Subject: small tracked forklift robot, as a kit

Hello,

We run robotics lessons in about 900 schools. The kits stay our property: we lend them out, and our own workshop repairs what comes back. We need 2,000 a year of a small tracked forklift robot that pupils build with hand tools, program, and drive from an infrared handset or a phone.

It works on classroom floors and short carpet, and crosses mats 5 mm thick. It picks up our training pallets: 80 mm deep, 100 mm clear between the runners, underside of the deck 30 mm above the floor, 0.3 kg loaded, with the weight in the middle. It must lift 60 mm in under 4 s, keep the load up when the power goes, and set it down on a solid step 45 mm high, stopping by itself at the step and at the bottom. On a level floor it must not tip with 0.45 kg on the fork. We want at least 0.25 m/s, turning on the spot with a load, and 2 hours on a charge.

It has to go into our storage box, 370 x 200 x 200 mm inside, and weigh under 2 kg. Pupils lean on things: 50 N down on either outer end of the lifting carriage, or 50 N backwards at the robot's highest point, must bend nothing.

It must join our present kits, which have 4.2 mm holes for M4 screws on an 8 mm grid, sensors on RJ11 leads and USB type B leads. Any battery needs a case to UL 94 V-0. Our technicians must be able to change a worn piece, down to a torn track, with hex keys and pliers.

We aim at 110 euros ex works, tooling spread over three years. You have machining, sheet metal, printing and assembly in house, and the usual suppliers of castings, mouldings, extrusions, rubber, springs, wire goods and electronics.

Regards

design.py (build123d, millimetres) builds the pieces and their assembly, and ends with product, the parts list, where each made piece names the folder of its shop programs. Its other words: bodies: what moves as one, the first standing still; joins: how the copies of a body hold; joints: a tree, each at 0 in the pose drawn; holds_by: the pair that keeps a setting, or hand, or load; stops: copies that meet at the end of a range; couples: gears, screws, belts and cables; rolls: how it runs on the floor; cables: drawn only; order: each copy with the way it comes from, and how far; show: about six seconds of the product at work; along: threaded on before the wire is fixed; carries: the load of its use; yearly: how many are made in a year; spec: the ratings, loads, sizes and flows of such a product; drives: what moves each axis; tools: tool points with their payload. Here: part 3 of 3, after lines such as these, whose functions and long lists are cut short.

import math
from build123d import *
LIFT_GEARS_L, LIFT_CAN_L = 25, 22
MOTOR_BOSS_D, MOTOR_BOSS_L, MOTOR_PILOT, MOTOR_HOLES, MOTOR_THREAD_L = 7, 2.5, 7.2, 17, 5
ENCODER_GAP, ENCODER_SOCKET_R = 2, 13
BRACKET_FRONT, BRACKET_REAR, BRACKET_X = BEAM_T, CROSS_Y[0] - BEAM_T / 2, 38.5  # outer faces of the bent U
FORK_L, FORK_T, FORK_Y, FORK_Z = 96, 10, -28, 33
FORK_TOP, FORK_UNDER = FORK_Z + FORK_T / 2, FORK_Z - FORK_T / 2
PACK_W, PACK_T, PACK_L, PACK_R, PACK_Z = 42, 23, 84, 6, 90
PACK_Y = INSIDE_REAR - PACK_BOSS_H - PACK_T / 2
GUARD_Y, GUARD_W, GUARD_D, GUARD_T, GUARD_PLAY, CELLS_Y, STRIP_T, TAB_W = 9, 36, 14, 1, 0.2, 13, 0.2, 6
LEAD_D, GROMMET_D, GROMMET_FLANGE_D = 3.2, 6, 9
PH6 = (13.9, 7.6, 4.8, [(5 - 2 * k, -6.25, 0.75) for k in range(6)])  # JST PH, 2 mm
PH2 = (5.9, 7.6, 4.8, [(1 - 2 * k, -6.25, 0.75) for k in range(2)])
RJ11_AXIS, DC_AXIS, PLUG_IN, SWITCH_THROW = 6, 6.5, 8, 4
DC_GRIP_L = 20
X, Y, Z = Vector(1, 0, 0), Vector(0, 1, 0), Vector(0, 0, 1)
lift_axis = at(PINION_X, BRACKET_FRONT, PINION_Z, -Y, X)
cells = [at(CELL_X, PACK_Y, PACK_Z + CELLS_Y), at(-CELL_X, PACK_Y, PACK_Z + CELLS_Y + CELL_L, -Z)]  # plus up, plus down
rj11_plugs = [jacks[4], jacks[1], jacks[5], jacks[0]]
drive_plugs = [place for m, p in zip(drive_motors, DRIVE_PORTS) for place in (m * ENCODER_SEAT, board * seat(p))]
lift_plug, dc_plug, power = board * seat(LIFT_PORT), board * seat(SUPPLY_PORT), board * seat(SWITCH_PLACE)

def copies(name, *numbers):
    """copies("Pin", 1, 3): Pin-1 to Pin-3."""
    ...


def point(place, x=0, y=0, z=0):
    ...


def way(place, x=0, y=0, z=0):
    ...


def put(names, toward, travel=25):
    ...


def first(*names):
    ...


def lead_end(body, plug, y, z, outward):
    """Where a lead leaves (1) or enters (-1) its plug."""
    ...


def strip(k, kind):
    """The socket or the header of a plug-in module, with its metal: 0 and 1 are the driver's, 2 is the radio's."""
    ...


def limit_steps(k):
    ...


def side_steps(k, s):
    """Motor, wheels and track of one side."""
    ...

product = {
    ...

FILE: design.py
    "tools": [{"on": "Prong-1", "at": [0, -80, FORK_UNDER], "payload_kg": 0.3}],  # an estimate: half of what tips it on a level floor
    "carries": [{"on": ["Prong-1", "Prong-2"], "newtons": 3}],
    # Supply rails: VBAT 7.4 V, 2 A, from the two cells through their protection board, which watches each by the centre tap, the battery lead, a 2.5 A fuse and the power switch, which stops every drive.
    #   +5V, 0.2 A, from the main board's regulator: controller, radio, encoders, limit switches, infrared receiver, buzzer.
    # Track motors: the main board's DRV8833, which limits each to 0.74 A, through a six-core lead that also carries its Hall encoder; the controller stops a track whose encoder stands still.
    # Lift motor: the DRV8231A on the plug-in module, which limits it to 0.22 A and reports its current, through a black and a white core. The controller stops it when the current rises at the top stop.
    # No motor has a brake: the controller ramps the tracks' speed at 1.5 m/s2, and the lift's gearbox holds the load by its friction.
    # Floor switch: RJ11 lead to port 2. Shelf switch: RJ11 lead to port 1. Both leads are wired pin to pin. There is no stop button and no fan.
    # The pack is charged off the robot, through its own plug. Leads with several cores are drawn as one strand
    "cables": [
        {"d": 2.6, "finish": "black rubber", "through": [lead_end("carriage", rj11_plugs[0], 5, RJ11_AXIS, 1), ["carriage", [-50, 0, 88], [0.2, 0.7, 0.7]], ["frame", [-41, 26, 116], [0.5, 0.85, 0.1]],
                                                        ["frame", [-29, 52, 112], [0.1, 1, 0.1]], ["frame", [-22, 150, 115], [0.05, 1, -0.2]], ["frame", [-15, 208, 91], [0.05, 0.7, -0.7]], lead_end("frame", rj11_plugs[1], 5, RJ11_AXIS, -1)]},
        {"d": 2.6, "finish": "black rubber", "through": [lead_end("frame", rj11_plugs[2], 5, RJ11_AXIS, 1), ["frame", [-11, 76, 24], [-0.2, 1, 0.1]], ["frame", [-15, 98, 48], [0, 0, 1]], lead_end("frame", rj11_plugs[3], 5, RJ11_AXIS, -1)]},
        {"d": LEAD_D, "finish": "black rubber", "through": [lead_end("frame", drive_plugs[0], 3, PH6[2] / 2, 1), ["frame", [-5, BRACKET_REAR - 1, 65], [0.2, 1, 0]], lead_end("frame", drive_plugs[1], 3, PH6[2] / 2, -1)]},
        {"d": LEAD_D, "finish": "black rubber", "through": [lead_end("frame", drive_plugs[2], 3, PH6[2] / 2, 1), ["frame", [4, 152, 19], [-0.4, -1, 0]], ["frame", [-14, 125, 24], [-0.5, -1, 0.5]],
                                                           ["frame", [-28, 102, 52], [-0.2, 0, 1]], lead_end("frame", drive_plugs[3], 3, PH6[2] / 2, -1)]},
        *[{"d": 1.5, "finish": finish, "through": [["frame", point(lift_axis, s * MOTOR_HOLES / 2, 0, -LIFT_GEARS_L - LIFT_CAN_L - ENCODER_GAP - 2), [0, 1, 0]], ["frame", [51 + s, 92, 80 + s], [0, 1, -0.6]],
                                                  lead_end("frame", lift_plug * Pos(-s, 0), 3, PH2[2] / 2, -1)]} for s, finish in ((1, "black rubber"), (-1, "white plastic"))],
        {"d": LEAD_D, "finish": "black rubber", "through": [["frame", [0, PACK_Y, PACK_Z + GUARD_Y], [0, 0, -1]], ["frame", [0, PACK_Y, PACK_Z - 2], [0, 0, -1]], ["frame", [0, BRACKET_REAR - 1, 73], [0, 1, 0]], lead_end("frame", dc_plug, DC_GRIP_L, DC_AXIS, -1)]},
    ],
    "order": [
        first("Mast bracket-1"), put("Mast-1", -Y), put(copies("Mast screw", 1, 4), Y, 12), put("Foot plate-1", -Z), limit_steps(2), put("@limit 2", -Z), put(copies("Foot screw", 1, 2), -Z),
        put("Cross beam-1", Y), put(copies("Bracket screw", 1, 4), Y), put(copies("Bracket nut", 1, 4), -Y, 10),
        put("Side beam-1", X), put("Side beam-2", -X), put("Cross beam-2", Z, 40), put("Corner screw-1", X), put("Corner screw-2", -X),
        *side_steps(1, 1), *side_steps(2, -1), put("Drive plug-1", Z, 12), put("Drive plug-3", way(drive_plugs[2], y=1), 12), put("RJ11 plug-3", Y, 12),
        {"group": "carriage", "steps": [
            {"group": "slider", "steps": [first("Guide block-1"), put(copies("Block insert", 1, 4), -Y), put("Carriage plate-1", -Y), put("Fork angle-1", -Y), put(copies("Carriage screw", 1, 4), -Y)]},
            {"group": "rack", "steps": [first("Rack-1"), put("Rack angle-1", -Y), put(copies("Rack screw", 1, 2), -Y, 15), put("Rack nut-1", Y), put("Top stop-1", Y)]},
            limit_steps(1), first("Fork beam-1"), put("@slider", Z, 40), put(copies("Fork screw", 1, 2), Z), put(copies("Fork nut", 1, 2), -Z), put("@rack", Z, 40), put(copies("Prong", 1, 2), -Z),
            put(copies("Prong screw", 1, 4), Z), put(copies("Prong nut", 1, 4), -Z), put("@limit 1", -X), put(copies("Limit screw", 1, 2), -X)]},
        put("@carriage", Z, 115), put(copies("Top screw", 1, 2), Z),
        {"group": "lift motor", "steps": [first("Lift plate-1"), put(["Lift motor-1", "Lift shaft-1"], Y, 30), put(copies("Lift motor screw", 1, 2), -Y)]},
        put("@lift motor", Z, 50), put(copies("Lift plate screw", 1, 2), -Y), put(copies("Lift plate nut", 1, 2), Y, 10),
        put("Pinion-1", -Y), put("Pinion ring-1", -Y), put("Rack guide-1", -Y), put("Guide screw-1", Y, 15),
        # The rack is trued in place. With the fork at the top, its angle finds its place in the slots, and the near prong screws are tightened from above;
        # with the fork at the bottom, the carriage screws are tightened from the front.
        {"group": "battery", "steps": [
            *[{"group": f"cell {k}", "steps": [first(f"Cell-{k}"), put(f"Cell ring-{k}", way(place, z=1))]} for k, place in enumerate(cells, 1)],
            {"group": "cells", "steps": [first("Protection board-1"), put(copies("Cell tab", 1, 2), Z), put("@cell 1", Z), put("@cell 2", Z), put("Cell strip-1", Z), put("Centre tap-1", -Y)]},
            first("Battery rear-1"), put(copies("Battery insert", 1, 2), Y), put("@cells", -Y), put("Grommet-1", -Y), put("Battery front-1", -Y)]},
        put("@battery", Z, 60), put(copies("Battery screw", 1, 2), Y),
        {"group": "controller", "steps": [
            {"group": "board", "steps": [first("Main board-1"), put([*copies("RJ11 jack", 1, 4), *copies("Drive socket", 1, 2), "Lift socket-1", "Supply socket-1", "USB socket-1"], Z),
                                         *[put(strip(k, "socket"), Z) for k in range(3)], put(["Power switch-1", "Power slider-1"], Z)]},
            {"group": "driver", "steps": [first("Driver board-1"), *[put(strip(k, "header"), -Z) for k in range(2)]]},
            {"group": "radio", "steps": [first("Radio module-1"), put(strip(2, "header"), -Z)]},
            first("Deck-1"), put("Controller base-1", Z), put("@board", Z), put(copies("Board screw", 1, 4), -Z), put(copies("Standoff", 1, 4), Z), put("@driver", Z), put("@radio", Z),
            put("Controller cover-1", Z, 40), put(copies("Cover screw", 1, 4), Z)]},
        put("@controller", Z, 60), put(copies("Deck screw", 1, 4), Z),
        put(["Drive plug-2", "Drive plug-4", "Lift plug-1", "Supply plug-1", "RJ11 plug-4"], -Y, 12), put("RJ11 plug-2", Y, 12), put("RJ11 plug-1", Z, 12),
    ],
    "show": [{"move": {"lift": -2}, "seconds": 0.4}, {"move": {"roll": 160}, "seconds": 1.2}, {"move": {"lift": 55}, "seconds": 2}, {"move": {"roll": 0}, "seconds": 1.2}, {"move": {"lift": 0}, "seconds": 2}],
    "spec": {"grams": 1600,
             "volts": 7.4, "run_hours": 2, "work": [{"drive": "lift pinion", "by": "motor", "out": "lift", "travel": 60, "newtons": 3, "rated": 120}],
             "loads": [{"on": "Fork beam-1", "newtons": 50, "way": [0, 0, -1], "at": [-FORK_L / 2, FORK_Y, FORK_TOP]},  # a hand on the fork's end, and on the battery's top
                       {"on": "Battery front-1", "newtons": 50, "way": [0, 1, 0], "at": [0, PACK_Y - PACK_T / 2, PACK_Z + PACK_L - 5]}]},
}
